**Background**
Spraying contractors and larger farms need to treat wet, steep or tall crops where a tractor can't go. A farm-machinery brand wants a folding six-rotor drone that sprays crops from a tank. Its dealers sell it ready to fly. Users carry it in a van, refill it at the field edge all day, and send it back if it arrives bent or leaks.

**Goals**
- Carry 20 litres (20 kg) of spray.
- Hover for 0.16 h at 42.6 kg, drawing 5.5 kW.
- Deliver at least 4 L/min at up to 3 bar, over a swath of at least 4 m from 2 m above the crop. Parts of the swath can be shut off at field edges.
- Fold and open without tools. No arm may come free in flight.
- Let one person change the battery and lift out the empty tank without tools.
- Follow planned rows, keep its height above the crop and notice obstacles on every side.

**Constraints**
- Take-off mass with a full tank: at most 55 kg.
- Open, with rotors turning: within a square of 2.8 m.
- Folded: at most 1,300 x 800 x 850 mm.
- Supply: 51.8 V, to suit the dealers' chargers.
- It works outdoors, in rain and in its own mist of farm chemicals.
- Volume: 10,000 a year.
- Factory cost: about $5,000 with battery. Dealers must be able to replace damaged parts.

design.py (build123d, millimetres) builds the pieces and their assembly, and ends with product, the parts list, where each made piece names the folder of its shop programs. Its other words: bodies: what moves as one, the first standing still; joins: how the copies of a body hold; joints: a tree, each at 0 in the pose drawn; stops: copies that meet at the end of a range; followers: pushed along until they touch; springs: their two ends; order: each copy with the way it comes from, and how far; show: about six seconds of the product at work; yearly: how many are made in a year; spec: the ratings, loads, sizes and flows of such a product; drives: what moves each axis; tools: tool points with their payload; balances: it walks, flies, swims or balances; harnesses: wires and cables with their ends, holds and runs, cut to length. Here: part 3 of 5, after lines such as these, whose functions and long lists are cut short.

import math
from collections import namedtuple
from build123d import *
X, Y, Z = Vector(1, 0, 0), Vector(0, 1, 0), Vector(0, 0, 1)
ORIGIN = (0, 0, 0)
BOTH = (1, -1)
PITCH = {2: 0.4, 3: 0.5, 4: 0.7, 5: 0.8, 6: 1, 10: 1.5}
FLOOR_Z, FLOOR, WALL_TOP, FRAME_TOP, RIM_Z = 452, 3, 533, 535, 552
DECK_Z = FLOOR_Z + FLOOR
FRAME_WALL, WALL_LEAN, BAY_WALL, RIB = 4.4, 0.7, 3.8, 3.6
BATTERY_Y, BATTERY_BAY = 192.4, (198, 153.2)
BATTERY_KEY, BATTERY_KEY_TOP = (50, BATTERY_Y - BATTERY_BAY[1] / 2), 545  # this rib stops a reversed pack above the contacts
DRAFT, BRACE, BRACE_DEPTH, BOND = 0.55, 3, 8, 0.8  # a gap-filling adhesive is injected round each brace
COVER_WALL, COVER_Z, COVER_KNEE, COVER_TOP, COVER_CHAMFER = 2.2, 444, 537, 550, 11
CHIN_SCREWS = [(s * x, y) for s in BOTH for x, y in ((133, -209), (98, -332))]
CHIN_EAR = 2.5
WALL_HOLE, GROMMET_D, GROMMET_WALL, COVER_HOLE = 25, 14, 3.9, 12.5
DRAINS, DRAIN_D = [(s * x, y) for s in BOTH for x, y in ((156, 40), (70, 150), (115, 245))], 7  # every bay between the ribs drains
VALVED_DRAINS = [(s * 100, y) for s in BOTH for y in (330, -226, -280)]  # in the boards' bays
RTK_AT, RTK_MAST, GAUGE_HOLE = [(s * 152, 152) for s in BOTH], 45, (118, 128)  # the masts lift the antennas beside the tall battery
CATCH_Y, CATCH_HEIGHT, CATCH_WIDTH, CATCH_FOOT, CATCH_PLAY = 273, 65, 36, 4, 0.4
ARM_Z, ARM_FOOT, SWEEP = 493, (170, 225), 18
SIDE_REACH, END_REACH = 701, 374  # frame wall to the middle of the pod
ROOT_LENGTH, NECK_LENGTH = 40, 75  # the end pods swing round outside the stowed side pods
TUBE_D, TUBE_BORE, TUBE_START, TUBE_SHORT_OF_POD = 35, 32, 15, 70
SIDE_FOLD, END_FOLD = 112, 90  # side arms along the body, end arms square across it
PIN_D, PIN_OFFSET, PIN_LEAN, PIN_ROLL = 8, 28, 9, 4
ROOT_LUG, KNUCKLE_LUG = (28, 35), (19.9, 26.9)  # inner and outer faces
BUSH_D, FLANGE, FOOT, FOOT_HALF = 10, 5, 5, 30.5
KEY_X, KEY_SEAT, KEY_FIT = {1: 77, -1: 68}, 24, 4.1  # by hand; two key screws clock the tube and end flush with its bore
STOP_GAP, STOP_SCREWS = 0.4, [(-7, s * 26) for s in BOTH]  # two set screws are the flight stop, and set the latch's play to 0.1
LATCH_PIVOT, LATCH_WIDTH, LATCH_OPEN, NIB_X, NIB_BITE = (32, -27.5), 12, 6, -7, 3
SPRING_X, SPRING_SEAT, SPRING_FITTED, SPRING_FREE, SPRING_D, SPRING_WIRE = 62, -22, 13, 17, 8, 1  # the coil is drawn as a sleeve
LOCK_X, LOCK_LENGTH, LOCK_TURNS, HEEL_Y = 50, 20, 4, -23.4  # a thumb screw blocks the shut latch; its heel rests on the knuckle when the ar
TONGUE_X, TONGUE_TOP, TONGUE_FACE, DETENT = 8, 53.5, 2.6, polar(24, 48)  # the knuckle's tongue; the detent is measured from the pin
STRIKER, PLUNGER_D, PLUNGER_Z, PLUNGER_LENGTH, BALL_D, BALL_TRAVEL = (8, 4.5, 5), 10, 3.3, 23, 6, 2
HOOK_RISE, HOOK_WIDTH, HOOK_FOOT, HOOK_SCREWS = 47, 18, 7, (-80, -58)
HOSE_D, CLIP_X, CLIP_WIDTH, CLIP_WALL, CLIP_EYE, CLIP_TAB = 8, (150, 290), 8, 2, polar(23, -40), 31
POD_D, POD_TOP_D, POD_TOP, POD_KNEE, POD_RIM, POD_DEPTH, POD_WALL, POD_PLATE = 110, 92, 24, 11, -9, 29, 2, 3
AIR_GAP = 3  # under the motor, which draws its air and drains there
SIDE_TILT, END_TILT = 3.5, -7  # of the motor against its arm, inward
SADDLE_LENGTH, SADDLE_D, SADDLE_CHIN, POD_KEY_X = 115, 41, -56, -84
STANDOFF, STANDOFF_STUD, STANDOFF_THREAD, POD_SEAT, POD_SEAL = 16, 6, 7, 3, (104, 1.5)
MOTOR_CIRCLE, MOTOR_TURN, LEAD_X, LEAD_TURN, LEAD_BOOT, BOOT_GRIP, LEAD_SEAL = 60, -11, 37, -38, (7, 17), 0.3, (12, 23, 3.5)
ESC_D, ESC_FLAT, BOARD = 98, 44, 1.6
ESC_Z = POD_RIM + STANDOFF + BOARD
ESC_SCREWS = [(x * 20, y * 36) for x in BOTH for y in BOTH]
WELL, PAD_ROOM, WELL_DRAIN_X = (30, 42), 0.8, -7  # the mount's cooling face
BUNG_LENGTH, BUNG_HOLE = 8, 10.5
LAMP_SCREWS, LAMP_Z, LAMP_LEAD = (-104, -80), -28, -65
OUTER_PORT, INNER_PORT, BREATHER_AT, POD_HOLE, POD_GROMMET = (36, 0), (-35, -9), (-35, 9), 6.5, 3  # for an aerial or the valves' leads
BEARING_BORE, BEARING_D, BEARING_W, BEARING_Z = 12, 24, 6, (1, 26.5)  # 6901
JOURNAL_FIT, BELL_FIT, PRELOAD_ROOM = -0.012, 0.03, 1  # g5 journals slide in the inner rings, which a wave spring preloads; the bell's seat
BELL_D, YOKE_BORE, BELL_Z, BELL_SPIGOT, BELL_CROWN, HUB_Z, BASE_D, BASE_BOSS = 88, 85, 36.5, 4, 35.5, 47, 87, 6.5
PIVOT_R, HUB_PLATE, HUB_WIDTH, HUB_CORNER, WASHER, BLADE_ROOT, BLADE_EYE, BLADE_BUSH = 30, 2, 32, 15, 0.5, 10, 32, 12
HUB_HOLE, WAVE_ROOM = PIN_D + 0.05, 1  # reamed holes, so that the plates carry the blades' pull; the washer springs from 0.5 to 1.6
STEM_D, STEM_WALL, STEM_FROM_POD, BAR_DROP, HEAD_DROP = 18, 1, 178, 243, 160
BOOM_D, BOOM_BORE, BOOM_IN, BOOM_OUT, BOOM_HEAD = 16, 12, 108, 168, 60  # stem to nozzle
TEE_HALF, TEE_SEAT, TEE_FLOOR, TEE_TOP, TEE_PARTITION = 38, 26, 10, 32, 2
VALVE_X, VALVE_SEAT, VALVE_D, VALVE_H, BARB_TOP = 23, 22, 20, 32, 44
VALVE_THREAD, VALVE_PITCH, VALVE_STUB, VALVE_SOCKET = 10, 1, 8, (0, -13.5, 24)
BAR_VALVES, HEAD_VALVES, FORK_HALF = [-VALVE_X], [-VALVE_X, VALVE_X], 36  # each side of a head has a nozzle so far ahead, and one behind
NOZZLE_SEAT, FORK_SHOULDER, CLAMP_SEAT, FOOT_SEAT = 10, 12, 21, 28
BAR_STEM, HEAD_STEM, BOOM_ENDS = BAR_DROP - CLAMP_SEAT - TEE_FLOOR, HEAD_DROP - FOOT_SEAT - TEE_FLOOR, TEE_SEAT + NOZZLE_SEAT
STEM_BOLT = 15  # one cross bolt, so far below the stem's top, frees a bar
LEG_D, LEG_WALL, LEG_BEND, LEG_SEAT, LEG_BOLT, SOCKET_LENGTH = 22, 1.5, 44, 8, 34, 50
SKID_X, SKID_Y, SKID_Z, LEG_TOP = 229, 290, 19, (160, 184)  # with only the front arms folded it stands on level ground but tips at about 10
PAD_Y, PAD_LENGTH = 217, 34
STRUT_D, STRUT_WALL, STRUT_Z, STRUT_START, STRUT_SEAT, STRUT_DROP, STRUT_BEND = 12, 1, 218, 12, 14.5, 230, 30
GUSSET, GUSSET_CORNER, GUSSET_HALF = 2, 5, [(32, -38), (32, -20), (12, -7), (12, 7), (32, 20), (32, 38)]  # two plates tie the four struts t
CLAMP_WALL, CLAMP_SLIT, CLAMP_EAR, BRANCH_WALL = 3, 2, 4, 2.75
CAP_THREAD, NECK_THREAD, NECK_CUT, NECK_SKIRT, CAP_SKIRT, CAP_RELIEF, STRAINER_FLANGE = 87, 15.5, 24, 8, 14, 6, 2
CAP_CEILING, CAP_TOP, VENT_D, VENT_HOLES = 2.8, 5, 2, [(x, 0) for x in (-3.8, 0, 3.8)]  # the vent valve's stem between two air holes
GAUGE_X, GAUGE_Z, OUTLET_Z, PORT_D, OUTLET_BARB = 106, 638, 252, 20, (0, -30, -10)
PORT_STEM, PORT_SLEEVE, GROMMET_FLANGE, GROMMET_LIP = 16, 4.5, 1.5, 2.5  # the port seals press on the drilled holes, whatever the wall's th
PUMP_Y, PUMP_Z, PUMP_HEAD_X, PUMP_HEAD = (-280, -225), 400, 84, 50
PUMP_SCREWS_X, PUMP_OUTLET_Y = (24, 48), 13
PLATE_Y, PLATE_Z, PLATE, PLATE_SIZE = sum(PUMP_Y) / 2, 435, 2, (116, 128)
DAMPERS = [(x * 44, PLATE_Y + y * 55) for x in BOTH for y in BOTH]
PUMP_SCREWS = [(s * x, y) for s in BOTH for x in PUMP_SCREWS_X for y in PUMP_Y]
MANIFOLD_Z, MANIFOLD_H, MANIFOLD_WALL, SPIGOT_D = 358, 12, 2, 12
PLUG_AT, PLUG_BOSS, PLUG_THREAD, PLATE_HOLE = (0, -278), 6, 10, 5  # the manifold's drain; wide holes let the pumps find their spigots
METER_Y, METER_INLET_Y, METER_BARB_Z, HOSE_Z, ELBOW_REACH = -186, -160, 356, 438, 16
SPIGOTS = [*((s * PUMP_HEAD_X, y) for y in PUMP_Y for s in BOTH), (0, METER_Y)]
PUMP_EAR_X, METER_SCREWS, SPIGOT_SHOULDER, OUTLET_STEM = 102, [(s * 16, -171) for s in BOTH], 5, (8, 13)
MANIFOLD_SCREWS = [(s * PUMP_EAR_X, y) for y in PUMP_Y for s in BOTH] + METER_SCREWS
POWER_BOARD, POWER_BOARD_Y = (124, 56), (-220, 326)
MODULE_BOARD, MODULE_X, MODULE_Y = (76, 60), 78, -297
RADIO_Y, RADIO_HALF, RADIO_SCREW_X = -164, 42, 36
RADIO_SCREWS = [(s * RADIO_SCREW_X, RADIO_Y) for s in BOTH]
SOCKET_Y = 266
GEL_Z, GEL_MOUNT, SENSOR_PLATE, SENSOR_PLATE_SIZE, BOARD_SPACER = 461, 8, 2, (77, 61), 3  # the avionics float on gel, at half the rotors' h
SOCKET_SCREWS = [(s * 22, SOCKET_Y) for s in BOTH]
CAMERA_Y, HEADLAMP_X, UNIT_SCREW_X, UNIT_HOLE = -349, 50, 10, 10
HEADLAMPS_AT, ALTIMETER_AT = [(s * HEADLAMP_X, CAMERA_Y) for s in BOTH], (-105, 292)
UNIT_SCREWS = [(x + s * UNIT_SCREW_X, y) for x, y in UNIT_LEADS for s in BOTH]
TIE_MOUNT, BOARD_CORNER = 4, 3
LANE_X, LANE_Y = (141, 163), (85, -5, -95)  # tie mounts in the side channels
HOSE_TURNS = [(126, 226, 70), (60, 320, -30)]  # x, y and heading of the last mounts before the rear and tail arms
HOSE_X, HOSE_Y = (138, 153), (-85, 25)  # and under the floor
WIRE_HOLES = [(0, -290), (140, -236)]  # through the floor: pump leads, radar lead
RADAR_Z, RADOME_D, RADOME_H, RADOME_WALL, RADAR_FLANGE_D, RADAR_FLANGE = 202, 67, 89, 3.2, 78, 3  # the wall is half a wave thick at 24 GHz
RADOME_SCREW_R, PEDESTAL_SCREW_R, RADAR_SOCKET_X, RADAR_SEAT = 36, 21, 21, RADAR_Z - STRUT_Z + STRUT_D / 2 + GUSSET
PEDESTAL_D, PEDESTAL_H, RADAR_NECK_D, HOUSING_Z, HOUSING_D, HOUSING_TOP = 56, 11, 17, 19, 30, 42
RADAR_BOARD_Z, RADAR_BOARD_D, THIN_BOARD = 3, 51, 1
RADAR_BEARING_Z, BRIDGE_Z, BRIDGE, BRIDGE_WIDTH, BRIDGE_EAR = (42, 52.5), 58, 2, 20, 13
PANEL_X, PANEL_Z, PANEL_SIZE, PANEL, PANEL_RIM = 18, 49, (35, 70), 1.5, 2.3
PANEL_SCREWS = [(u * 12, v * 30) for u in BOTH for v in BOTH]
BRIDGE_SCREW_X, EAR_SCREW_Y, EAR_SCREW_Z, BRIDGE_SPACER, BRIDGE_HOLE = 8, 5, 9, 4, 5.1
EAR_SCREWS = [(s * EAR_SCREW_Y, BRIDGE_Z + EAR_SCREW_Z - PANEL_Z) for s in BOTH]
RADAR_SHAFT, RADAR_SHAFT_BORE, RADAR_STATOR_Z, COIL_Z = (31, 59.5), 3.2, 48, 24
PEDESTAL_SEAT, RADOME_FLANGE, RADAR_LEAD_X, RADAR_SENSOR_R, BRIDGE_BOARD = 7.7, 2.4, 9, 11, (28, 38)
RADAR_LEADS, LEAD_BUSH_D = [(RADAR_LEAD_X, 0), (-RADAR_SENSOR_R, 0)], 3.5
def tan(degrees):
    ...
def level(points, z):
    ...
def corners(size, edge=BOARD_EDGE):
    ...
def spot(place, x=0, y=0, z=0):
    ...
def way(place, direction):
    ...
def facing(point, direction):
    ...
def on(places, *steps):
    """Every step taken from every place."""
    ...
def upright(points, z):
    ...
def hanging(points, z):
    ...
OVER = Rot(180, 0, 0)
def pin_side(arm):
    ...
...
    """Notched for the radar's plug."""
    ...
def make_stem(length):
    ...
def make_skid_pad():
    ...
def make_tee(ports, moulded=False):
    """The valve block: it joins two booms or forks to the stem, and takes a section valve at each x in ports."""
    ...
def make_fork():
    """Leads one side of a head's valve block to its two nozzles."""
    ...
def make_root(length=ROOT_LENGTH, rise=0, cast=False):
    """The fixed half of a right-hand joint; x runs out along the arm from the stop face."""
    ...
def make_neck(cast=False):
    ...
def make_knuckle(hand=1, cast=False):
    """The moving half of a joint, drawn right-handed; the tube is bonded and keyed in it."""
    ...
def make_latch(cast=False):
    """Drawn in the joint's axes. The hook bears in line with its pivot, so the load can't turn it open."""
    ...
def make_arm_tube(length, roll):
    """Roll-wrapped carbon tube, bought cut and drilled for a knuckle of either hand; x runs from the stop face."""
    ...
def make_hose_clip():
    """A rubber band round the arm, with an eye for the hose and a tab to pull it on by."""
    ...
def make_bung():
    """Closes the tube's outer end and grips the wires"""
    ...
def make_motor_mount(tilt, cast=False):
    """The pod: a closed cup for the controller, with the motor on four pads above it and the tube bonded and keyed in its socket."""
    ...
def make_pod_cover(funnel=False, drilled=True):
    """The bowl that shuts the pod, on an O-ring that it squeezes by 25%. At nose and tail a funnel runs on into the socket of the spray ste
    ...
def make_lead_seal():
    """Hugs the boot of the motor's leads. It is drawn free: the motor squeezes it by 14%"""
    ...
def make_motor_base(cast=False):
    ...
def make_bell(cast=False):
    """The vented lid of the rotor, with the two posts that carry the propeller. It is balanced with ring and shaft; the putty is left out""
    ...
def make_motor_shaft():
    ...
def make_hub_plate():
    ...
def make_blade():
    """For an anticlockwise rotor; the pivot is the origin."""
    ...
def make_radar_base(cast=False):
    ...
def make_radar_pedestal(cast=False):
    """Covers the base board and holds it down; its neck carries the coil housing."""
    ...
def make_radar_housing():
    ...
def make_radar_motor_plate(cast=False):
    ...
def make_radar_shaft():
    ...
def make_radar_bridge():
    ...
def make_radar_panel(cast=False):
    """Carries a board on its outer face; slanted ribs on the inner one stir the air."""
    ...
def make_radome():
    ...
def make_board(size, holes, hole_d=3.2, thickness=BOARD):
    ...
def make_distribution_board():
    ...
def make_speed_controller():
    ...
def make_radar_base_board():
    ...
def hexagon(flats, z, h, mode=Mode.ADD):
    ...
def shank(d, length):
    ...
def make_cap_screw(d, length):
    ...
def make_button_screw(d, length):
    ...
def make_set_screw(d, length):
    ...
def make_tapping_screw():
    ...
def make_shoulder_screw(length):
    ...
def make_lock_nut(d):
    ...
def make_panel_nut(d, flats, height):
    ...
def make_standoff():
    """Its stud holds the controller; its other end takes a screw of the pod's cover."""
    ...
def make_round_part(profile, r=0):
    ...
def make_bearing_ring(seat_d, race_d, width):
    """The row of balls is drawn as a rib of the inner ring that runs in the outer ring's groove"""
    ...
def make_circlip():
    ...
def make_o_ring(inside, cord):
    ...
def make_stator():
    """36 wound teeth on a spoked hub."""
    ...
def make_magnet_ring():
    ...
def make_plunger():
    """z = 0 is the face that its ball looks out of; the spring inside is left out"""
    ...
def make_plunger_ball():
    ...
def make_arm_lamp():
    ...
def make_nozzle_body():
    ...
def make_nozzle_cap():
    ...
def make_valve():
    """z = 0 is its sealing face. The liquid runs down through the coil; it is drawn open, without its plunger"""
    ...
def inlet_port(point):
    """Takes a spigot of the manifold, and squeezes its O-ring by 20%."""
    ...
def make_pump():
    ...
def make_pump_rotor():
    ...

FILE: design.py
def make_elbow():
    rise = HOSE_Z - PUMP_Z - PUMP_HEAD / 2
    with BuildPart() as piece:
        boss([ORIGIN], *OUTLET_STEM, -Z)
        boss([ORIGIN], 14, rise + 7)
        boss([(0, 0, rise)], 13, ELBOW_REACH, X)
        bore([(0, 0, rise + 3)], 5.5, 40, -Z)
        bore([(0, 0, rise)], 5, ELBOW_REACH, X)
    return piece.part


def make_flow_meter():
    base = PUMP_Z - PUMP_HEAD / 2
    with BuildPart() as piece:
        block((44, 47), 5, 42, at_z(base, 0, (METER_Y + METER_INLET_Y) / 2 - 1))
        boss([(0, METER_INLET_Y, base)], 10, base - METER_BARB_Z, -Z)
        inlet_port((0, METER_Y, base))
        bore(level(METER_SCREWS, base), 3, 7)
        bore([(0, y, base + 30) for y in (METER_Y, METER_INLET_Y)], 7.5, 60, -Z)
        bore([(0, METER_Y, base + 25)], 7, METER_INLET_Y - METER_Y, Y)
    return piece.part


def barbed_stem(d, wall):
    """Profile of a stem that snaps through a wall which stands on z = 0."""
    return [(d / 2, 0), (d / 2, wall), (d / 2 + 0.4, wall), (d / 2 - 0.4, wall + 2.5), (0, wall + 2.5)]


def make_outlet_filter():
    with BuildPart() as piece:
        turned([(0, -20), (15, -20), (15, 0), *barbed_stem(PORT_STEM, GROMMET_FLANGE + PORT_SLEEVE + GROMMET_LIP)], r=[0, 3] + [0] * 6)
        boss([(0, 0, OUTLET_BARB[2])], 10, -OUTLET_BARB[1], -Y)
        bore([(0, 0, 12)], 11, 28, -Z)
        bore([OUTLET_BARB], 7.5, -OUTLET_BARB[1], Y)
    return piece.part


def make_level_gauge():
    """z points down into the tank."""
    *stem, (_, tip) = barbed_stem(PORT_STEM, GROMMET_FLANGE + PORT_SLEEVE + GROMMET_LIP)
    return make_round_part([(0, -17), (12, -17), (12, 0), *stem, (5, tip), (5, 335), (0, 335)], [0, 3] + [0] * 8)


def make_strainer():
    """Its flange is drawn free: the cap squeezes it by 15%."""
    with BuildPart() as piece:
        turned([(0, -66), (28, -66), (37.5, 0), (41.8, 0), (41.8, STRAINER_FLANGE + 0.35), (36.3, STRAINER_FLANGE + 0.35), (26.8, -64.5), (0, -64.5)])
        for z in (-48, -19):  # windows; their mesh is left out
            with Locations((0, 0, z)), PolarLocations(33, 8):
                Box(20, 18, 25, mode=CUT)
    return piece.part


def make_battery():
    w, l = BATTERY_BAY[0] - 1, BATTERY_BAY[1] - 1
    top = 695
    with BuildPart() as piece:
        block((w, l), 14, top - DECK_Z, at_z(DECK_Z, 0, BATTERY_Y))
        chamfer(piece.edges().group_by(Axis.Z)[-1], 8)
        for s in BOTH:
            with Locations(*((s * w / 2, BATTERY_Y, z) for z in range(568, top - 14, 12))):
                Box(6, l - 44, 6, mode=CUT)
        grip = both_sides([(46, top + 20), (52, top), (66, top), (54, top + 31)])
        extrude(outline(grip, Plane.XZ.offset(-BATTERY_Y), [5, 0, 0, 9, 9, 0, 0, 5]), 12, both=True)
        block((40, 9), 1, -40, at_z(FRAME_TOP + CATCH_HEIGHT - CATCH_PLAY, 0, BATTERY_Y + l / 2))  # ledge for the catch
        boss([(0, BATTERY_Y + 42, top)], 16, 1.5)  # power button
        block((61, 70), 0, 25.3, at_z(DECK_Z, 0, SOCKET_Y), mode=CUT)
        block((8, 15), 0, BATTERY_KEY_TOP + 3 - DECK_Z, at_z(DECK_Z, *BATTERY_KEY), mode=CUT)
        socket_blades(CUT)
    return piece.part


def socket_blades(mode):
    with Locations(*((x, SOCKET_Y - 17, DECK_Z + 25) for x in (-20, -12, 12, 20))):
        Box(2, 16, 16, align=STANDING, mode=mode)


def make_battery_socket():
    with BuildPart() as piece:
        block((60, 60), 3, 25, at_z(DECK_Z, 0, SOCKET_Y))
        block((76, 2.5), 0, FRAME_TOP - BRACE_DEPTH - 0.5 - DECK_Z, at_z(DECK_Z, 0, CATCH_Y + 1.25))  # its flange shuts the wet battery bay off from the tail
        socket_blades(Mode.ADD)
        bore(level(SOCKET_SCREWS, DECK_Z), 4, 8)
    return piece.part


def make_camera():
    """z = 0 is the face that lies under the frame."""
    with BuildPart() as piece:
        block((56, 34), 8, -46, taper=6)
        fillet(piece.edges().group_by(Axis.Z)[0], 3)
        turned([(0, 0), (15, 0), (14, 24), (10, 24), (9, 22), (0, 23)], facing((0, 0, -27), -Y))
        bore([(s * UNIT_SCREW_X, 0, 0) for s in BOTH], 3, 7, -Z)
    return piece.part


def make_headlamp():
    with BuildPart() as piece:
        block((28, 22), 4, -12)
        turned([(0, -14), (10, -14), (13, 18), (11, 18), (10, 16), (0, 17)], facing((0, 0, -21), -Y))
        bore([(s * UNIT_SCREW_X, 0, 0) for s in BOTH], 3, 7, -Z)
    return piece.part


def make_altimeter():
    """Looks down from under the tail"""
    with BuildPart() as piece:
        block((40, 52), 6, -16, taper=5)
        fillet(piece.edges().group_by(Axis.Z)[0], 2)
        bore([(s * UNIT_SCREW_X, 0, 0) for s in BOTH], 3, 7, -Z)
    return piece.part


def make_drain_plug():
    with BuildPart() as piece:
        turned([*shank(PLUG_THREAD, 8), (8, 0), (8, 4), (0, 4)])
        hexagon(6, -2, 6, CUT)
    return piece.part


def make_radio():
    with BuildPart() as piece:
        block((2 * RADIO_HALF, 34), 3, 22)
        with Locations((0, 0, 22)), GridLocations(6, 0, 12, 1):
            Box(2, 30, 5, align=STANDING)
        bore([(s * RADIO_SCREW_X, 0, 0) for s in BOTH], 3, 7)
    return piece.part


def make_block(w, l, h, r=0):
    with BuildPart() as piece:
        block((w, l), r, h)
    return piece.part


def make_tie_mount():
    with BuildPart() as piece:
        block((14, 14), 2, 1.2)
        block((9, 5), 0, TIE_MOUNT)
        block((5, 6), 0, 1.6, at_z(1.2), mode=CUT)
    return piece.part


def make_grommet(bore_d, hole_d, wall):
    """The wall lies between its flange, below z = 0, and its lip."""
    inner, outer = bore_d / 2, hole_d / 2
    return make_round_part([(inner, -GROMMET_FLANGE), (outer + 1.5, -GROMMET_FLANGE), (outer + 1.5, 0), (outer, 0), (outer, wall), (outer + 0.7, wall), (outer - 0.4, wall + GROMMET_LIP), (inner, wall + GROMMET_LIP)])


def make_radar_rotor():
    top = RADAR_BEARING_Z[1] + 2.5
    with BuildPart() as piece:
        turned([(2.475, top), (3, top), (3, top + 0.4), (10.3, top + 0.4), (10.3, 47), (12.5, 47), (12.5, BRIDGE_Z), (2.475, BRIDGE_Z)])
        bore([(s * BRIDGE_SCREW_X, 0, top) for s in BOTH], 2, 4)
    return piece.part


# ---------------------------------------------------------------- where every copy stands

COPIES = {}


def stand(owner, pieces):
    """Notes the places of a sub-assembly's copies."""
    for name, places in pieces.items():
        COPIES.setdefault(name, []).extend((owner, place) for place in (places if isinstance(places, list) else [places]))

def bolted(heads, grip):
    """M4 bolts with their heads at these places, and lock nuts behind the grip."""
    return {"Bolt": heads, "Lock nut": on(heads, Pos(0, 0, -grip) * OVER)}


def cross_bolted(bolt, place, drop, r):
    """A bolt and its lock nut across a socket of radius r."""
    return {bolt: place * facing((0, r, -drop), Y), "Lock nut": place * facing((0, -r, -drop), -Y)}


def socket_radius(d, drop):
    """Of a drafted socket, at the upper edge of a cross bolt's head."""
    return d / 2 + 4 - (drop + 10 - 3.5) * tan(0.7)


def kind(arm, piece):
    """The name of the variant of a piece that this arm takes."""
    hand = "right" if arm.hand > 0 else "left"
    return {"root": f"Arm {'root' if arm.side else 'neck'} {hand}", "knuckle": f"Knuckle {hand}", "tube": "Side arm tube" if arm.side else "End arm tube",
            "mount": "Side motor mount" if arm.side else "End motor mount", "cover": "Pod cover" if arm.side else "End pod cover",
            "blade": "Propeller blade CCW" if arm.sense > 0 else "Propeller blade CW"}[piece]


def inner_face(wall):
    """On the inside of the frame's wall behind a root: y up, z inward."""
    z, upward = spot(wall).Z, wall if way(wall, Z).Z > 0 else wall * OVER
    thickness = wall_inside(z) - (z - ARM_Z) * tan(WALL_LEAN)
    return upward * Location(Plane((-thickness - 0.03, 0, 0), x_dir=-Y, z_dir=-X)) * Rot(-WALL_LEAN - DRAFT, 0, 0)


def rise(z):
    return Pos(0, 0, z)


ALONG_X = Rot(0, 90, 0)
CLAMP_GRIP = CLAMP_SLIT + 2 * CLAMP_EAR
HUB_STACK = 2 * WASHER + BLADE_ROOT
for k, arm in enumerate(ARMS):
    holes, pivots = ROOT_HOLES[4 * k:4 * k + 4], PIVOTS[2 * k:2 * k + 2]
    pin = arm.pin if way(arm.pin, Z).Z > 0 else arm.pin * OVER
    key = arm.joint * Pos(KEY_X[arm.hand], 0, 0) * (Location() if way(arm.joint, Z).Z > 0 else OVER)
    stand(arm.name, {"Blade rest" if arm is FRONT_RIGHT else "Key screw": key * rise(KEY_SEAT)})  # only this arm has the post
    stand(arm.name, {
        kind(arm, "root"): arm.joint, kind(arm, "knuckle"): arm.joint, kind(arm, "tube"): arm.line, kind(arm, "mount"): arm.pod,
        "Root backing": inner_face(arm.wall), "Stop screw": [arm.pin * facing((6, y - PIN_OFFSET, z), X) for y, z in STOP_SCREWS],
        "Root screw": on(holes, rise(FOOT + 0.02)), "Wall grommet": arm.wall * Pos(-GROMMET_WALL, 0, 0) * ALONG_X,
        "Hinge bush": on([pin, pin * OVER], rise(KNUCKLE_LUG[1])),
        "Hinge pin": pin * rise(ROOT_LUG[1]), "Hinge nut": pin * OVER * rise(ROOT_LUG[1]),
        "Latch": arm.joint, "Latch pin": arm.joint * Pos(*LATCH_PIVOT, -10),
        "Latch spring": arm.joint * facing((SPRING_X, SPRING_SEAT, 0), -Y),
        "Lock screw": arm.joint * facing((LOCK_X, SPRING_SEAT - LOCK_LENGTH, 0), -Y),
        "Key screw": [key * OVER * rise(KEY_SEAT), *(arm.pod * facing((POD_KEY_X, s * KEY_SEAT, 0), Y * s) for s in BOTH)],
        "Tube bung": arm.pod * Pos(-TUBE_SHORT_OF_POD, 0, 0) * Rot(0, -90, 0) * BACK * rise(BUNG_LENGTH) * OVER,
        kind(arm, "cover"): arm.pod, "Pod screw": on([arm.pod], *hanging(ESC_SCREWS, POD_RIM - POD_SEAT)), "Pod seal": arm.pod * rise(POD_RIM - 0.375 * POD_SEAL[1]),
        "Speed controller board": arm.pod * rise(ESC_Z) * OVER, "Thermal pad": arm.pod * rise(ESC_Z),
        "Controller standoff": on([arm.pod], *hanging(ESC_SCREWS, ESC_Z - BOARD)),
        "Arm lamp": arm.pod, "Lamp seal": arm.pod * Pos(LAMP_LEAD, 0, LAMP_Z + 0.58), "Button screw M3": on([arm.pod], *hanging([(x, 0) for x in LAMP_SCREWS], LAMP_Z - 2.5)),
        "Motor base": arm.motor * LEAD_WAY, "Motor stator": arm.motor * LEAD_WAY, "Motor screw": on([arm.motor], *hanging(MOUNT_SCREWS, -AIR_GAP - POD_PLATE)),
        "Lead seal": arm.motor * LEAD_WAY * Pos(LEAD_X, 0, -AIR_GAP), "Preload spring": arm.hub * rise(BEARING_Z[1] + BEARING_W),
        "Bearing outer ring": on([arm.motor], *map(rise, BEARING_Z)), "Bearing inner ring": on([arm.hub], *map(rise, BEARING_Z)),
        "Motor bell": arm.hub, "Motor rotor": arm.hub, "Motor shaft": arm.hub, "Circlip": arm.hub * rise(BEARING_Z[0] - 1.05),
        "Hub plate": on([arm.hub], rise(HUB_Z), rise(HUB_Z + HUB_PLATE + HUB_STACK)),
        "Friction washer": on(pivots, Location()) + on(pivots, rise(HUB_STACK - WASHER)),
        kind(arm, "blade"): on(pivots, rise(HUB_STACK / 2)), "Blade bush": on(pivots, rise(WASHER + 0.2)), "Wave washer": on(pivots, rise(HUB_STACK + HUB_PLATE)),
        "Blade screw": on(pivots, rise(HUB_STACK + HUB_PLATE + WAVE_ROOM))})
for arm in END_ARMS:
    face = Location() if arm.hand > 0 else OVER
    plunger = arm.pin * Rot(0, 0, END_FOLD) * Pos(*DETENT, 0) * face * rise(PLUNGER_Z)
    stand(arm.name, {"Striker bush": arm.pin * Pos(*DETENT, 0) * face * rise(TONGUE_FACE - STRIKER[2]), "Stow plunger": plunger, "Plunger ball": plunger})
for arm in ARMS:
    stand(arm.name, {"Breather": arm.pod * Pos(*BREATHER_AT, -POD_DEPTH), "Pod grommet": arm.pod * Pos(*(INNER_PORT if arm.side else OUTER_PORT), -POD_DEPTH)})
for arm in SIDE_ARMS:
    stand(arm.name, {"Radio aerial" if arm in (REAR_RIGHT, REAR_LEFT) else "Breather": arm.pod * Pos(*OUTER_PORT, -POD_DEPTH)})
for k, (arm, clamp, bar) in enumerate(zip(SIDE_ARMS, STEM_CLAMPS, BARS)):
    stand(arm.name, {"Hose clip": [arm.line * Location(Plane((x, 0, 0), x_dir=Y * -pin_side(arm), z_dir=X * -pin_side(arm))) for x in CLIP_X]})
    stand(arm.name + " spray", {
        "Stem clamp": clamp, **bolted([clamp * Pos(0, clamp_screw_y(TUBE_D), CLAMP_GRIP / 2)], CLAMP_GRIP), "Bar stem": bar * rise(TEE_FLOOR), "Bar tee": bar,
        "Outer boom": bar * Pos(TEE_SEAT, 0, 0) * ALONG_X, "Inner boom": bar * BACK * Pos(TEE_SEAT, 0, 0) * ALONG_X,
        "Nozzle body": NOZZLES[2 * k:2 * k + 2], "Nozzle cap": NOZZLES[2 * k:2 * k + 2], "Section valve": [bar * Pos(x, 0, VALVE_SEAT) for x in BAR_VALVES]})
    stand(arm.name + " spray bolt", cross_bolted("Stem bolt", clamp, CLAMP_SEAT + STEM_BOLT, STEM_D / 2 + BRANCH_WALL))
for arm, foot, head in zip(END_ARMS, STEM_FEET, HEADS):
    forks = [head, head * BACK]
    stand(arm.name + " spray", {
        "Head stem": head * rise(TEE_FLOOR) * Rot(0, 0, -90), "Head tee": head, "Section valve": [head * Pos(x, 0, VALVE_SEAT) for x in HEAD_VALVES],
        "Head fork": forks, "Nozzle body": on(forks, *FORK_NOZZLES), "Nozzle cap": on(forks, *FORK_NOZZLES)})
    stand(arm.name + " spray bolt", cross_bolted("Stem bolt", foot, FOOT_SEAT + STEM_BOLT, STEM_D / 2 + BRANCH_WALL))

SKIDS = [Location(), BACK]
for k, skid in enumerate(SKIDS):
    stand(f"skid {k}", {"Skid": skid, "Skid pad": [skid * facing((SKID_X, s * PAD_Y, SKID_Z), Y) for s in BOTH]})
for k, (leg, clamp, diagonal) in enumerate(zip(LEGS, STRUT_CLAMPS, DIAGONALS)):
    stand(f"leg {k}", {"Leg socket": leg, **cross_bolted("Leg bolt", leg, LEG_BOLT, socket_radius(LEG_D, LEG_BOLT))})
    stand(f"strut {k}", {"Strut clamp": clamp, **bolted([clamp * Pos(0, clamp_screw_y(LEG_D), CLAMP_GRIP / 2)], CLAMP_GRIP), "Strut": diagonal,
                         "Strut plug": diagonal * Pos(STRUT_START, 0, STRUT_Z)})
stand("gear", bolted(on(LEG_HOLES, rise(FLOOR)), FLOOR + CLAMP_EAR))
stand("gussets", {"Strut gusset": [rise(STRUT_Z - STRUT_D / 2 - GUSSET), rise(STRUT_Z + STRUT_D / 2)],
                  "Gusset bolt": hanging(STRUT_BOLTS, STRUT_Z - STRUT_D / 2 - GUSSET), "Lock nut": upright(STRUT_BOLTS, STRUT_Z + STRUT_D / 2 + GUSSET)})
stand("low hooks", {"Arm hook": LOW_HOOKS, **bolted(on(on(LOW_HOOKS, *HOOK_HOLES), OVER * rise(FLOOR)), FLOOR + HOOK_FOOT)})
stand("nose cover", {"Nose cover": Location(), "Arm hook": HIGH_HOOKS, **bolted(on(on(HIGH_HOOKS, *HOOK_HOLES), rise(HOOK_FOOT)), COVER_WALL + HOOK_FOOT)})
stand("tail brace", {"Tail brace": Location(), "Battery catch": BATTERY_CATCH, **bolted(on(CATCH_HOLES[:2], rise(CATCH_FOOT)), BRACE + CATCH_FOOT)})
stand("nose brace", {"Nose brace": Location(), "Tank catch": TANK_CATCH, **bolted(on(CATCH_HOLES[2:], rise(CATCH_FOOT)), BRACE + CATCH_FOOT)})
stand("lids", {"Power bay lid": upright(POWER_WINDOWS, FRAME_TOP), "Module bay lid": upright(MODULE_WINDOWS, FRAME_TOP)})
BOARD_LIFT = GEL_MOUNT + SENSOR_PLATE + BOARD_SPACER
stand("avionics", {"Gel mount": GEL_SEATS, "Sensor plate": AVIONICS * rise(GEL_MOUNT), "Board spacer": on(GEL_SEATS, rise(GEL_MOUNT + SENSOR_PLATE)),
                   "Avionics board": AVIONICS * rise(BOARD_LIFT), "Avionics screw": on(GEL_SEATS, rise(BOARD_LIFT + BOARD))})
stand("tail cover", {"Tail cover": Location(), "Cover grommet": hanging([GAUGE_HOLE], COVER_TOP), "RTK antenna": upright(RTK_AT, COVER_TOP), "Antenna nut": hanging(RTK_AT, COVER_TOP - COVER_WALL)})

# Each pump has two outlets: (pump, side of its head, heading of the elbow, the arm that it feeds)
OUTLETS = [(0, -1, -100, NOSE), (0, 1, 35, FRONT_RIGHT), (1, -1, 50, REAR_RIGHT), (1, 1, 52, TAIL),
           (3, -1, -80, NOSE), (3, 1, 145, FRONT_LEFT), (2, -1, 130, REAR_LEFT), (2, 1, 128, TAIL)]
ELBOWS = [Pos(spot(PUMPS[pump], PUMP_HEAD_X, 0, PUMP_HEAD / 2) + Y * s * PUMP_OUTLET_Y) * Rot(0, 0, heading) for pump, s, heading, _ in OUTLETS]
stand("pumps", {"Pump plate": Pos(0, PLATE_Y, PLATE_Z), "Pump": PUMPS, "Pump rotor": PUMPS, "Outlet elbow": ELBOWS,
                "Button screw M4": upright(PUMP_SCREWS, PLATE_Z + PLATE), "Lock nut": hanging(DAMPERS, PLATE_Z)})
LID_Z = MANIFOLD_Z + MANIFOLD_H
stand("manifold", {"Manifold": rise(MANIFOLD_Z), "Manifold lid": rise(LID_Z), "Spigot seal": upright(SPIGOTS, LID_Z + SPIGOT_SHOULDER + 1.1), "Flow meter": Location(),
                   "Manifold screw": hanging(MANIFOLD_SCREWS, LID_Z), "Drain plug": hanging([PLUG_AT], MANIFOLD_Z - PLUG_BOSS)})
stand("dampers", {"Pump damper": upright(DAMPERS, PLATE_Z + PLATE), "Lock nut": upright(DAMPERS, DECK_Z)})
stand("chin", {"Chin cover": Location(), "Tapping screw": hanging(CHIN_SCREWS, FLOOR_Z - CHIN_EAR)})
stand("covers", {"Button screw M3": on(COVER_HOLES, rise(COVER_WALL + 0.1))})
stand("frame", {
    "Frame": Location(), "Cover insert": COVER_HOLES + GEL_SEATS, "Floor grommet": upright(WIRE_HOLES, FLOOR_Z), "Drain valve": upright(VALVED_DRAINS, FLOOR_Z),
    "Distribution board": POWER_BOARDS, "Spray board": SPRAY_BOARD, "Tapping screw": on(BOARD_HOLES, rise(BOARD)),
    "Radio module": Pos(0, RADIO_Y, DECK_Z), "Camera": Pos(0, CAMERA_Y, FLOOR_Z), "Headlamp": upright(HEADLAMPS_AT, FLOOR_Z), "Altimeter": Pos(*ALTIMETER_AT, FLOOR_Z),
    "Button screw M3": upright(UNIT_SCREWS, DECK_Z) + hanging(RADIO_SCREWS, FLOOR_Z),
    "Battery socket": Location(), "Button screw M4": hanging(SOCKET_SCREWS, FLOOR_Z), "Battery": Location()})
PORTS = [TANK * Pos(GAUGE_X, 0, GAUGE_Z) * OVER, TANK * rise(OUTLET_Z)]
stand("tank", {"Tank": TANK, "Filler neck": TANK * FILLER, "Tank cap": TANK * FILLER, "Filler strainer": TANK * FILLER, "Vent valve": TANK * FILLER * rise(CAP_CEILING),
               "Port seal": PORTS, "Level gauge": PORTS[0] * rise(-GROMMET_FLANGE), "Outlet filter": PORTS[1] * rise(-GROMMET_FLANGE)})

BRIDGE_SCREWS = [(s * BRIDGE_SCREW_X, 0) for s in BOTH]
BRIDGE_BOARD_Z = BRIDGE_Z + BRIDGE + BRIDGE_SPACER
stand("radar", {
    "Radar base": RADAR, "Radar socket": RADAR * Pos(RADAR_SOCKET_X, 0, 0), "Radar base board": RADAR * rise(RADAR_BOARD_Z), "Radar pedestal": RADAR,
    "Socket nut": RADAR * Pos(RADAR_SOCKET_X, 0, -RADAR_FLANGE) * OVER, "Data antenna": RADAR * rise(RADAR_BOARD_Z + THIN_BOARD), "Radar screw M2x8": on([RADAR], *upright(PEDESTAL_SCREWS, PEDESTAL_SEAT)),
    "Radar housing": RADAR, "Sending coil": RADAR * rise(COIL_Z), "Radar motor plate": RADAR, "Radar stator": RADAR * rise(RADAR_STATOR_Z),
    "Radar encoder": RADAR * Pos(0.5 - RADAR_SENSOR_R, 4.5, HOUSING_TOP + 1.5), "Radar bearing outer ring": on([RADAR], *map(rise, RADAR_BEARING_Z)),
    "Radar seal": RADAR * rise(-0.58), "Radar cover": RADAR, "Radar screw M2x5": on([RADAR], *upright(RADOME_SCREWS, RADOME_FLANGE)),
    "Lead bush": on([RADAR], *upright(RADAR_LEADS, HOUSING_TOP - 1.5)), "Strut screw": upright(STRUT_SCREWS, STRUT_Z + STRUT_D / 2 + GUSSET)})
stand("radar head", {
    "Radar shaft": RADAR, "Radar rotor": RADAR, "Receiving coil": RADAR, "Radar bearing inner ring": on([RADAR], *map(rise, RADAR_BEARING_Z)),
    "Radar bridge": RADAR * rise(BRIDGE_Z), "Bridge spacer": on([RADAR], *upright(BRIDGE_SCREWS, BRIDGE_Z + BRIDGE)), "Radar bridge board": RADAR * rise(BRIDGE_BOARD_Z),
    "Data antenna": RADAR * rise(BRIDGE_BOARD_Z) * OVER, "Radar screw M2x10": on([RADAR], *upright(BRIDGE_SCREWS, BRIDGE_BOARD_Z + THIN_BOARD)),
    "Radar panel": PANELS, "Radar screw M2x4": on(PANELS, *upright(EAR_SCREWS, PANEL)),
    "Radar antenna board": PANELS[0] * rise(PANEL + PANEL_RIM), "Radar processor board": PANELS[1] * rise(PANEL + PANEL_RIM),
    "Radar screw M2x5": on(PANELS, *upright(PANEL_SCREWS, PANEL + PANEL_RIM + THIN_BOARD))})
for s in BOTH:
    for k in range(2):
        stand(f"lane {s * (k + 1)}", {"Tie mount": upright([(s * LANE_X[k], y) for y in LANE_Y], DECK_Z)})
        stand(f"hose lane {s * (k + 1)}", {"Tie mount": hanging([(s * HOSE_X[k], y) for y in HOSE_Y], FLOOR_Z)})
    stand(f"hose turns {s}", {"Tie mount": [Pos(s * x, y, FLOOR_Z) * Rot(0, 0, -s * turn) * OVER for x, y, turn in HOSE_TURNS]})


def placed(name, piece):
    return [place * piece for _, place in COPIES[name]]


if __name__ == "__main__":
    root, neck, blade = make_root(), make_neck(), make_blade()
    assembly = Compound(children=[
        *placed("Frame", make_frame()),  # Frame
        *placed("Nose brace", make_brace(-1)),  # Nose brace
        *placed("Tail brace", make_brace(1)),  # Tail brace
        *placed("Power bay lid", make_window_lid(POWER_BOARD)),  # Power bay lid
        *placed("Module bay lid", make_window_lid(MODULE_BOARD)),  # Module bay lid
        *placed("Sensor plate", make_sensor_plate()),  # Sensor plate
        *placed("Root backing", make_backing()),  # Root backing
        *placed("Nose cover", make_cover(-1)),  # Nose cover
        *placed("Tail cover", make_cover(1)),  # Tail cover
        *placed("Chin cover", make_chin()),  # Chin cover
        *placed("Arm hook", make_hook()),  # Arm hook
        *placed("Battery catch", make_catch()),  # Battery catch
        *placed("Tank catch", make_tank_catch()),  # Tank catch
        *placed("Tank", make_tank()),  # Tank
        *placed("Filler neck", make_filler_neck()),  # Filler neck
        *placed("Tank cap", make_cap()),  # Tank cap
        *placed("Pump plate", make_pump_plate()),  # Pump plate
        *placed("Manifold", make_manifold()),  # Manifold
        *placed("Manifold lid", make_manifold_lid()),  # Manifold lid
        *placed("Skid", make_skid()),  # Skid
        *placed("Skid pad", make_skid_pad()),  # Skid pad
        *placed("Leg socket", make_leg_socket()),  # Leg socket
        *placed("Strut clamp", make_strut_clamp()),  # Strut clamp
        *placed("Strut", make_strut()),  # Strut
        *placed("Strut plug", make_strut_plug()),  # Strut plug
        *placed("Strut gusset", make_strut_gusset()),  # Strut gusset
        *placed("Arm root right", root),  # Arm root right
        *placed("Arm root left", other_hand(root, Plane.XY)),  # Arm root left
        *placed("Arm neck right", neck),  # Arm neck right
        *placed("Arm neck left", other_hand(neck, Plane.XY)),  # Arm neck left
        *placed("Knuckle right", make_knuckle(1)),  # Knuckle right
        *placed("Knuckle left", other_hand(make_knuckle(-1), Plane.XY)),  # Knuckle left
        *placed("Latch", make_latch()),  # Latch
        *placed("Latch spring", make_tube(SPRING_D, SPRING_D - 2 * SPRING_WIRE, SPRING_FITTED)),  # Latch spring
        *placed("Tube bung", make_bung()),  # Tube bung
        *placed("Hose clip", make_hose_clip()),  # Hose clip
        *placed("Side motor mount", make_motor_mount(SIDE_TILT)),  # Side motor mount
        *placed("End motor mount", make_motor_mount(END_TILT)),  # End motor mount
        *placed("Pod cover", make_pod_cover()),  # Pod cover
        *placed("End pod cover", make_pod_cover(funnel=True)),  # End pod cover
        *placed("Lead seal", make_lead_seal()),  # Lead seal
        *placed("Motor base", make_motor_base()),  # Motor base
        *placed("Motor bell", make_bell()),  # Motor bell
        *placed("Motor shaft", make_motor_shaft()),  # Motor shaft
        *placed("Hub plate", make_hub_plate()),  # Hub plate
        *placed("Propeller blade CCW", blade),  # Propeller blade CCW
        *placed("Propeller blade CW", other_hand(blade, Plane.XZ)),  # Propeller blade CW
        *placed("Stem clamp", make_stem_clamp()),  # Stem clamp
        *placed("Bar tee", make_tee(BAR_VALVES)),  # Bar tee
        *placed("Head tee", make_tee(HEAD_VALVES)),  # Head tee
        *placed("Bar stem", make_stem(BAR_STEM)),  # Bar stem
        *placed("Head stem", make_stem(HEAD_STEM)),  # Head stem
        *placed("Outer boom", make_tube(BOOM_D, BOOM_BORE, BOOM_OUT - BOOM_ENDS)),  # Outer boom
        *placed("Inner boom", make_tube(BOOM_D, BOOM_BORE, BOOM_IN - BOOM_ENDS)),  # Inner boom
        *placed("Head fork", make_fork()),  # Head fork
        *placed("Radar base", make_radar_base()),  # Radar base
        *placed("Radar pedestal", make_radar_pedestal()),  # Radar pedestal
        *placed("Radar housing", make_radar_housing()),  # Radar housing
        *placed("Radar motor plate", make_radar_motor_plate()),  # Radar motor plate
        *placed("Radar shaft", make_radar_shaft()),  # Radar shaft
        *placed("Radar bridge", make_radar_bridge()),  # Radar bridge
        *placed("Radar panel", make_radar_panel()),  # Radar panel
        *placed("Radar cover", make_radome()),  # Radar cover
        *placed("Speed controller board", make_speed_controller()),  # Speed controller board
        *placed("Distribution board", make_distribution_board()),  # Distribution board
        *placed("Avionics board", make_board(MODULE_BOARD, corners(MODULE_BOARD))),  # Avionics board
        *placed("Spray board", make_board(MODULE_BOARD, corners(MODULE_BOARD))),  # Spray board
        *placed("Radar base board", make_radar_base_board()),  # Radar base board
        *placed("Radar bridge board", make_board(BRIDGE_BOARD, BRIDGE_SCREWS, 2.2, THIN_BOARD)),  # Radar bridge board
        *placed("Radar antenna board", make_board(PANEL_SIZE, PANEL_SCREWS, 2.2, THIN_BOARD)),  # Radar antenna board
        *placed("Radar processor board", make_board(PANEL_SIZE, PANEL_SCREWS, 2.2, THIN_BOARD)),  # Radar processor board
        *placed("Side arm tube", make_arm_tube(SIDE_REACH - ROOT_LENGTH, PIN_ROLL)),  # Side arm tube
        *placed("End arm tube", make_arm_tube(END_REACH - NECK_LENGTH, 0)),  # End arm tube
        *placed("Motor stator", make_stator()),  # Motor stator
        *placed("Motor rotor", make_magnet_ring()),  # Motor rotor
        *placed("Bearing outer ring", make_bearing_ring(BEARING_D, 16.2, BEARING_W)),  # Bearing outer ring
        *placed("Bearing inner ring", make_bearing_ring(BEARING_BORE, 15.8, BEARING_W)),  # Bearing inner ring
        *placed("Circlip", make_circlip()),  # Circlip
        *placed("Preload spring", make_tube(15.8, BEARING_BORE + 0.2, PRELOAD_ROOM)),  # Preload spring
        *placed("Friction washer", make_tube(BLADE_EYE - 1, PIN_D + 0.2, WASHER)),  # Friction washer
        *placed("Blade bush", make_tube(BLADE_BUSH + 0.08, PIN_D + 0.05, BLADE_ROOT - 0.4)),  # Blade bush
        *placed("Wave washer", make_tube(16, 8.4, 0.5)),  # Wave washer
        *placed("Blade screw", make_shoulder_screw(HUB_STACK + 2 * HUB_PLATE + WAVE_ROOM)),  # Blade screw
        *placed("Hinge pin", make_shoulder_screw(2 * ROOT_LUG[1])),  # Hinge pin
        *placed("Hinge nut", make_lock_nut(6)),  # Hinge nut
        *placed("Hinge bush", make_round_part([(4.02, -6.5), (BUSH_D / 2 + 0.015, -6.5), (BUSH_D / 2 + 0.015, 0), (7.5, 0), (7.5, 1), (4.02, 1)])),  # Hinge bush
        *placed("Latch pin", make_round_part([(1.2, 0), (1.8, 0), (2.015, 0.8), (2.015, 19.2), (1.8, 20), (1.2, 20)])),  # Latch pin
        *placed("Key screw", make_cap_screw(4, 8)),  # Key screw
        *placed("Lock screw", make_round_part([*shank(4, LOCK_LENGTH), (7.6, 0), (8, 0.4), (8, 3.1), (7.6, 3.5), (0, 3.5)])),  # Lock screw
        *placed("Stow plunger", make_plunger()),  # Stow plunger
        *placed("Plunger ball", make_plunger_ball()),  # Plunger ball
        *placed("Striker bush", make_tube(STRIKER[0] + 0.03, *STRIKER[1:])),  # Striker bush
        *placed("Blade rest", make_round_part([*shank(4, 8), (5, 0), (5, 24), (0, 24)], [0] * 5 + [2, 0])),  # Blade rest
        *placed("Stop screw", make_set_screw(5, 6)),  # Stop screw
        *placed("Root screw", make_cap_screw(5, 16)),  # Root screw
        *placed("Pod screw", make_cap_screw(3, 8)),  # Pod screw
        *placed("Motor screw", make_cap_screw(4, 12)),  # Motor screw
        *placed("Controller standoff", make_standoff()),  # Controller standoff
        *placed("Bolt", make_cap_screw(4, 16)),  # Bolt
        *placed("Leg bolt", make_cap_screw(4, 35)),  # Leg bolt
        *placed("Stem bolt", make_cap_screw(4, 35)),  # Stem bolt
        *placed("Gusset bolt", make_cap_screw(4, 25)),  # Gusset bolt
        *placed("Lock nut", make_lock_nut(4)),  # Lock nut
        *placed("Tapping screw", make_tapping_screw()),  # Tapping screw
        *placed("Button screw M3", make_button_screw(3, 8)),  # Button screw M3
        *placed("Button screw M4", make_button_screw(4, 8)),  # Button screw M4

        *placed("Cover insert", make_round_part([(1.5, -4), (2, -4), (2, 0), (1.5, 0)])),  # Cover insert
        *placed("Strut screw", make_cap_screw(3, 20)),  # Strut screw
        *placed("Radar screw M2x10", make_cap_screw(2, 10)),  # Radar screw M2x10
        *placed("Radar screw M2x8", make_cap_screw(2, 8)),  # Radar screw M2x8
        *placed("Radar screw M2x5", make_cap_screw(2, 5)),  # Radar screw M2x5
        *placed("Radar screw M2x4", make_cap_screw(2, 4)),  # Radar screw M2x4
        *placed("Thermal pad", make_block(*WELL, 1, 6)),  # Thermal pad
        *placed("Arm lamp", make_arm_lamp()),  # Arm lamp
        *placed("Radio aerial", make_round_part([(0, -62), (3, -62), (3.5, -8), (5, -6), (5, 0), *barbed_stem(POD_HOLE, POD_WALL)])),  # Radio aerial
        *placed("Breather", make_round_part([(0, -2.5), (4.5, -2.5), (5.5, -1.5), (5.5, 0), *barbed_stem(POD_HOLE, POD_WALL)])),  # Breather
        *placed("Nozzle body", make_nozzle_body()),  # Nozzle body
        *placed("Nozzle cap", make_nozzle_cap()),  # Nozzle cap
        *placed("Section valve", make_valve()),  # Section valve
        *placed("Pod grommet", make_grommet(POD_GROMMET, POD_HOLE, POD_WALL)),  # Pod grommet
        *placed("Pump", make_pump()),  # Pump
        *placed("Pump rotor", make_pump_rotor()),  # Pump rotor
        *placed("Outlet elbow", make_elbow()),  # Outlet elbow
        *placed("Pump damper", make_round_part([(0, -10), (2, -10), (2, 0), (7.5, 0), (7.5, 15), (2, 15), (2, 25), (0, 25)])),  # Pump damper
        *placed("Spigot seal", make_o_ring(SPIGOT_D, 1.5)),  # Spigot seal
        *placed("Manifold screw", make_button_screw(3, 10)),  # Manifold screw
        *placed("Flow meter", make_flow_meter()),  # Flow meter
        *placed("Drain plug", make_drain_plug()),  # Drain plug
        *placed("Outlet filter", make_outlet_filter()),  # Outlet filter
        *placed("Filler strainer", make_strainer()),  # Filler strainer
        *placed("Vent valve", make_round_part([(0, -1.5), (2, -1.5), (6, -0.3), (6, 0), *barbed_stem(VENT_D, CAP_TOP - CAP_CEILING)])),  # Vent valve
        *placed("Level gauge", make_level_gauge()),  # Level gauge
        *placed("Port seal", make_grommet(PORT_STEM - 0.6, PORT_D + 0.4, PORT_SLEEVE)),  # Port seal
        *placed("Battery", make_battery()),  # Battery
        *placed("Battery socket", make_battery_socket()),  # Battery socket
        *placed("Radio module", make_radio()),  # Radio module
        *placed("Camera", make_camera()),  # Camera
        *placed("Headlamp", make_headlamp()),  # Headlamp
        *placed("Altimeter", make_altimeter()),  # Altimeter
        *placed("Gel mount", make_round_part([*shank(3, 4), (4, 0), (4, GEL_MOUNT), (1.5, GEL_MOUNT), (1.5, GEL_MOUNT - 4.5), (0, GEL_MOUNT - 4.5)])),  # Gel mount
        *placed("Board spacer", make_tube(6, 3.2, BOARD_SPACER)),  # Board spacer
        *placed("Avionics screw", make_button_screw(3, 10)),  # Avionics screw
        *placed("RTK antenna", make_round_part([(0, -10), (6, -10), (6, 0), (17, 0), (9, RTK_MAST), (17, RTK_MAST), (14, RTK_MAST + 46), (0, RTK_MAST + 46)], [0] * 6 + [5, 0])),  # RTK antenna
        *placed("Antenna nut", make_panel_nut(12, 17, 4)),  # Antenna nut
        *placed("Floor grommet", make_grommet(6, GROMMET_D, FLOOR)),  # Floor grommet
        *placed("Drain valve", make_round_part([(0, -4), (2, -4), (5.5, -1.2), (5.5, 0), *barbed_stem(DRAIN_D, FLOOR)])),  # Drain valve
        *placed("Wall grommet", make_grommet(BUNG_HOLE, WALL_HOLE, GROMMET_WALL)),  # Wall grommet
        *placed("Cover grommet", make_grommet(4, COVER_HOLE, COVER_WALL)),  # Cover grommet
        *placed("Tie mount", make_tie_mount()),  # Tie mount
        *placed("Radar socket", make_round_part([(0, -13), (4, -13), (4, 0), (5, 0), (5, RADAR_BOARD_Z), (0, RADAR_BOARD_Z)])),  # Radar socket
        *placed("Socket nut", make_panel_nut(8, 10, 2.5)),  # Socket nut
        *placed("Data antenna", make_round_part([(0, 0), (1, 0), (1, 0.5), (0.4, 0.5), (0.4, 23), (0, 23)])),  # Data antenna
        *placed("Sending coil", make_tube(20, 4, 5)),  # Sending coil
        *placed("Receiving coil", make_round_part([(1.6, 30), (10, 30), (10, 35), (3, 35), (3, HOUSING_TOP), (2.52, HOUSING_TOP), (2.52, RADAR_SHAFT[0]), (1.6, RADAR_SHAFT[0])])),  # Receiving coil
        *placed("Radar stator", make_tube(20, 10, 5)),  # Radar stator
        *placed("Radar rotor", make_radar_rotor()),  # Radar rotor
        *placed("Radar encoder", make_block(4, 2.4, 2.5)),  # Radar encoder
        *placed("Radar bearing outer ring", make_bearing_ring(8, 6.3, 2.5)),  # Radar bearing outer ring
        *placed("Radar bearing inner ring", make_bearing_ring(5, 6.2, 2.5)),  # Radar bearing inner ring
        *placed("Bridge spacer", make_tube(4, 2.2, BRIDGE_SPACER)),  # Bridge spacer
        *placed("Lead bush", make_tube(LEAD_BUSH_D, 2.7, 3)),  # Lead bush
        *placed("Radar seal", make_o_ring(61, 1.5)),  # Radar seal
        *placed("Pod seal", make_o_ring(*POD_SEAL)),  # Pod seal
        *placed("Lamp seal", make_o_ring(8, 1.5)),  # Lamp seal
    ])


# ---------------------------------------------------------------- pieces

BLACK, BLACK_PAINT, GREY, CARBON, STEEL = "#1d1e21 plastic", "#1d1e21 paint", "#6f7885 plastic", "#26272b plastic", "stainless steel"
MOTOR = "frameless brushless outrunner motor 8122, stator 81 x 22, 75 rpm/V, 51.8 V 2400 W, sensorless"
RADAR_MOTOR = "frameless brushless outrunner motor 2005 with code ring, 12 V 2 W"
PUMP = "diaphragm pump with motor, eccentric, FKM check valves, built-in 4 bar bypass valve and push-in outlets, 52 V 20 W, 1.5 L/min at 3 bar"
NOZZLE = "spray nozzle with compression nut and O-ring, bleed screw, drip valve, bayonet cap, seal and 110-01 flat fan tip"
PLUNGER = "spring ball plunger M10 x 23, hardened 6 mm ball, 66 to 104 N, stainless, locking patch"


def made(folder, material, finish):
    return {"folder": folder, "material": material, "finish": finish}


def unit(name, grams, finish, material, threads=()):
    return {"bought": name, "grams": grams, "finish": finish, "material": material, **({"threads": threads} if threads else {})}


def standard(name):
    return {"bought": name, "finish": STEEL}


def thread(male, d, pitch, start, end):
    return {"male": male, "d": d, "pitch": pitch, "from": list(start), "to": list(end)}


def tapped(d, points, along, depth):
    return [thread(False, d, PITCH[d], point, Vector(point) + along * depth) for point in points]


def shoulder_screw(length, grams):
    return unit(f"shoulder screw ISO 7379 8 x {length}, M6, stainless, thread lock", grams, STEEL, STEEL, [thread(True, 6, 1, (0, 0, -length), (0, 0, -length - 11))])


UNIT_THREADS = tapped(3, [(s * UNIT_SCREW_X, 0, 0) for s in BOTH], -Z, 7)
PIECES = {
    "Frame": made("frame", "PA6-GF30", BLACK),
    "Nose brace": made("nose_brace", "PA6-GF30", BLACK),
    "Tail brace": made("tail_brace", "PA6-GF30", BLACK),
    "Power bay lid": made("power_bay_lid", "rubber EPDM", "black rubber"),
    "Module bay lid": made("module_bay_lid", "rubber EPDM", "black rubber"),
    "Sensor plate": made("sensor_plate", "stainless steel 304", STEEL),
    "Root backing": made("root_backing", "aluminium 6061-T6", "aluminium"),
    "Nose cover": made("nose_cover", "ASA", GREY),
    "Tail cover": made("tail_cover", "ASA", GREY),
    "Chin cover": made("chin_cover", "ASA", "#4b4e55 plastic"),
    "Arm hook": made("arm_hook", "TPU", BLACK),
    "Battery catch": made("battery_catch", "PA6-GF30", BLACK),
    "Tank catch": made("tank_catch", "PA6-GF30", BLACK),
    "Tank": made("tank", "HDPE", "#dcd8cc plastic"),
    "Filler neck": made("filler_neck", "HDPE", "#dcd8cc plastic"),
    "Tank cap": made("tank_cap", "PP", BLACK),
    "Pump plate": made("pump_plate", "aluminium 5052-H32", "aluminium"),
    "Manifold": made("manifold", "PP", BLACK),
    "Manifold lid": made("manifold_lid", "PP", BLACK),
    "Skid": made("skid", "aluminium 6063-T6", BLACK_PAINT),
    "Skid pad": made("skid_pad", "rubber EPDM", "black rubber"),
    "Leg socket": made("leg_socket", "PA6-GF30", BLACK),
    "Strut clamp": made("strut_clamp", "PA6-GF30", BLACK),
    "Strut": made("strut", "aluminium 6063-T6", BLACK_PAINT),
    "Strut plug": made("strut_plug", "aluminium 6061-T6", "aluminium"),
    "Strut gusset": made("strut_gusset", "aluminium 6061-T6", BLACK_PAINT),
    "Arm root right": made("arm_root_right", "aluminium A380", BLACK_PAINT),
    "Arm root left": made("arm_root_left", "aluminium A380", BLACK_PAINT),
    "Arm neck right": made("arm_neck_right", "aluminium A380", BLACK_PAINT),
    "Arm neck left": made("arm_neck_left", "aluminium A380", BLACK_PAINT),
    "Knuckle right": made("knuckle_right", "aluminium A380", BLACK_PAINT),
    "Knuckle left": made("knuckle_left", "aluminium A380", BLACK_PAINT),
    "Latch": made("latch", "aluminium A380", BLACK_PAINT),
    "Latch spring": made("latch_spring", "stainless steel 304", STEEL),
    "Tube bung": made("tube_bung", "rubber EPDM", "black rubber"),
    "Hose clip": made("hose_clip", "rubber EPDM", "black rubber"),
    "Side motor mount": made("side_motor_mount", "aluminium A380", BLACK_PAINT),
    "End motor mount": made("end_motor_mount", "aluminium A380", BLACK_PAINT),
    "Pod cover": made("pod_cover", "PA6-GF30", BLACK),
    "End pod cover": made("end_pod_cover", "PA6-GF30", BLACK),
    "Lead seal": made("lead_seal", "rubber EPDM", "black rubber"),
    "Motor base": made("motor_base", "aluminium A380", BLACK_PAINT),
    "Motor bell": made("motor_bell", "aluminium A380", BLACK_PAINT),
    "Motor shaft": made("motor_shaft", "stainless steel 303", STEEL),
    "Hub plate": made("hub_plate", "aluminium 6061-T6", "aluminium"),
    "Propeller blade CCW": made("propeller_blade_ccw", "PA6-GF30", CARBON),
    "Propeller blade CW": made("propeller_blade_cw", "PA6-GF30", CARBON),
    "Stem clamp": made("stem_clamp", "PA6-GF30", BLACK),
    "Bar tee": made("bar_tee", "PA6-GF30", BLACK),
    "Head tee": made("head_tee", "PA6-GF30", BLACK),
    "Bar stem": made("bar_stem", "aluminium 6063-T6", BLACK_PAINT),
    "Head stem": made("head_stem", "aluminium 6063-T6", BLACK_PAINT),
    "Outer boom": made("outer_boom", "PA6", BLACK),
    "Inner boom": made("inner_boom", "PA6", BLACK),
    "Head fork": made("head_fork", "PA6-GF30", BLACK),
    "Radar base": made("radar_base", "aluminium A380", BLACK_PAINT),
    "Radar pedestal": made("radar_pedestal", "aluminium A380", "aluminium"),
    "Radar housing": made("radar_housing", "PBT-GF30", BLACK),
    "Radar motor plate": made("radar_motor_plate", "aluminium A380", "aluminium"),
    "Radar shaft": made("radar_shaft", "stainless steel 303", STEEL),
    "Radar bridge": made("radar_bridge", "aluminium 5052-H32", "aluminium"),
    "Radar panel": made("radar_panel", "aluminium A380", "aluminium"),
    "Radar cover": made("radar_cover", "PBT-GF30", "#555b66 plastic"),
    "Speed controller board": made("speed_controller_board", "FR4", "green plastic"),
    "Distribution board": made("distribution_board", "FR4", "green plastic"),
    "Avionics board": made("avionics_board", "FR4", "green plastic"),
    "Spray board": made("spray_board", "FR4", "green plastic"),
    "Radar base board": made("radar_base_board", "FR4", "green plastic"),
    "Radar bridge board": made("radar_bridge_board", "FR4", "green plastic"),
    "Radar antenna board": made("radar_antenna_board", "FR4", "green plastic"),
    "Radar processor board": made("radar_processor_board", "FR4", "green plastic"),
    "Side arm tube": unit("carbon fibre tube 35 x 32 x 575, cut and drilled", 140, CARBON, "carbon fibre"),
    "End arm tube": unit("carbon fibre tube 35 x 32 x 214, cut and drilled", 52, CARBON, "carbon fibre"),
    "Motor stator": unit(MOTOR, 330, "copper", "steel"),
    "Motor rotor": unit(MOTOR, 145, BLACK_PAINT, "steel"),
    "Bearing outer ring": {"bought": "BEARING 6901"},
    "Bearing inner ring": {"bought": "BEARING 6901"},
    "Circlip": {**unit("circlip DIN 471 12 x 1, stainless", 0.5, STEEL, STEEL), "flexible": True},
    "Preload spring": unit("wave spring washer 12.2 x 15.8 x 0.2, stainless, 1.8 free, 40 N at 1.0", 0.2, STEEL, STEEL),
    "Friction washer": unit("PTFE friction washer 31 x 8.2 x 0.5", 0.8, "white plastic", "PTFE"),
    "Blade bush": unit("knurled bronze press-in bush 8 x 12 x 9.6", 5.3, "bronze", "phosphor bronze"),
    "Wave washer": standard("DIN137 M8"),
    "Blade screw": shoulder_screw(16, 14),
    "Hinge pin": shoulder_screw(70, 35),
    "Hinge nut": standard("ISO7040 M6"),
    "Hinge bush": unit("flanged wrapped bronze bush, PTFE lined, 8 x 10 x 7.5", 2.4, "bronze", "phosphor bronze"),
    "Latch pin": unit("coiled spring pin ISO 8750 4 x 20, stainless", 1.2, STEEL, STEEL),
    "Key screw": standard("ISO4762 M4x8, thread lock"),
    "Lock screw": unit("knurled thumb screw DIN 653 M4 x 20, stainless, locking patch", 7, STEEL, STEEL, [thread(True, 4, PITCH[4], ORIGIN, (0, 0, -LOCK_LENGTH))]),
    "Stow plunger": unit(PLUNGER, 9, STEEL, STEEL, [thread(True, PLUNGER_D, PITCH[PLUNGER_D], ORIGIN, (0, 0, PLUNGER_LENGTH))]),
    "Plunger ball": unit(PLUNGER, 0.9, STEEL, STEEL),
    "Striker bush": unit("hardened stainless press-in bush 4.5 x 8 x 5", 1.3, STEEL, STEEL),
    "Blade rest": unit("nylon post 10 x 24 with a stainless M4 x 8 stud, thread lock", 4, BLACK, "PA6", [thread(True, 4, PITCH[4], ORIGIN, (0, 0, -8))]),
    "Stop screw": standard("ISO4026 M5x6, thread lock"),
    "Root screw": standard("ISO4762 M5x16, thread lock"),
    "Pod screw": standard("ISO4762 M3x8, thread lock, sealing patch under the head"),
    "Motor screw": standard("ISO4762 M4x12, thread lock, sealing patch under the head"),
    "Controller standoff": unit("hexagon standoff M3 x 16, male and female, stainless, thread lock", 3.1, STEEL, STEEL,
                                [thread(True, 3, PITCH[3], ORIGIN, (0, 0, -STANDOFF_STUD)), *tapped(3, [(0, 0, STANDOFF)], -Z, STANDOFF_THREAD)]),
    "Bolt": standard("ISO4762 M4x16"),
    "Leg bolt": standard("ISO4762 M4x35"),
    "Stem bolt": standard("ISO4762 M4x35"),
    "Gusset bolt": standard("ISO4762 M4x25"),
    "Lock nut": standard("ISO10511 M4"),
    "Tapping screw": standard("TAPPING 2.9x9.5"),
    "Button screw M3": standard("ISO7380 M3x8, locking patch"),
    "Button screw M4": standard("ISO7380 M4x8, locking patch"),
    "Cover insert": {"bought": "INSERT M3x4"},
    "Strut screw": standard("ISO4762 M3x20, thread lock"),
    "Radar screw M2x10": standard("ISO4762 M2x10, thread lock"),
    "Radar screw M2x8": standard("ISO4762 M2x8, thread lock"),
    "Radar screw M2x5": standard("ISO4762 M2x5, thread lock"),
    "Radar screw M2x4": standard("ISO4762 M2x4, thread lock"),
    "Thermal pad": unit("self-adhesive thermal pad 30 x 42 x 1, 6 W/mK", 4, "grey rubber", "silicone"),
    "Arm lamp": unit("sealed LED position lamp, red and green, 12 V 1 W", 18, "#23302b plastic", "PC"),
    "Radio aerial": unit("2.4 GHz rod antenna with coax lead", 9, BLACK, "TPU"),
    "Breather": unit("snap-in membrane breather with seal for a 6.5 mm hole, IP67", 0.4, BLACK, "TPE"),
    "Nozzle body": unit(NOZZLE, 15, BLACK, "PA6-GF30"),
    "Nozzle cap": unit(NOZZLE, 6, "#b8321f plastic", "acetal (POM)"),
    "Section valve": unit("in-line solenoid valve, normally closed, 12 V 2 W, 3 mm bore, 5 bar, IP67, M10 x 1 with FKM face seal", 42, BLACK, "PPS-GF40",
                          [thread(True, VALVE_THREAD, VALVE_PITCH, ORIGIN, (0, 0, -VALVE_STUB))]),
    "Pod grommet": unit("rubber grommet 3 x 6.5 x 2", 0.3, "black rubber", "rubber EPDM"),
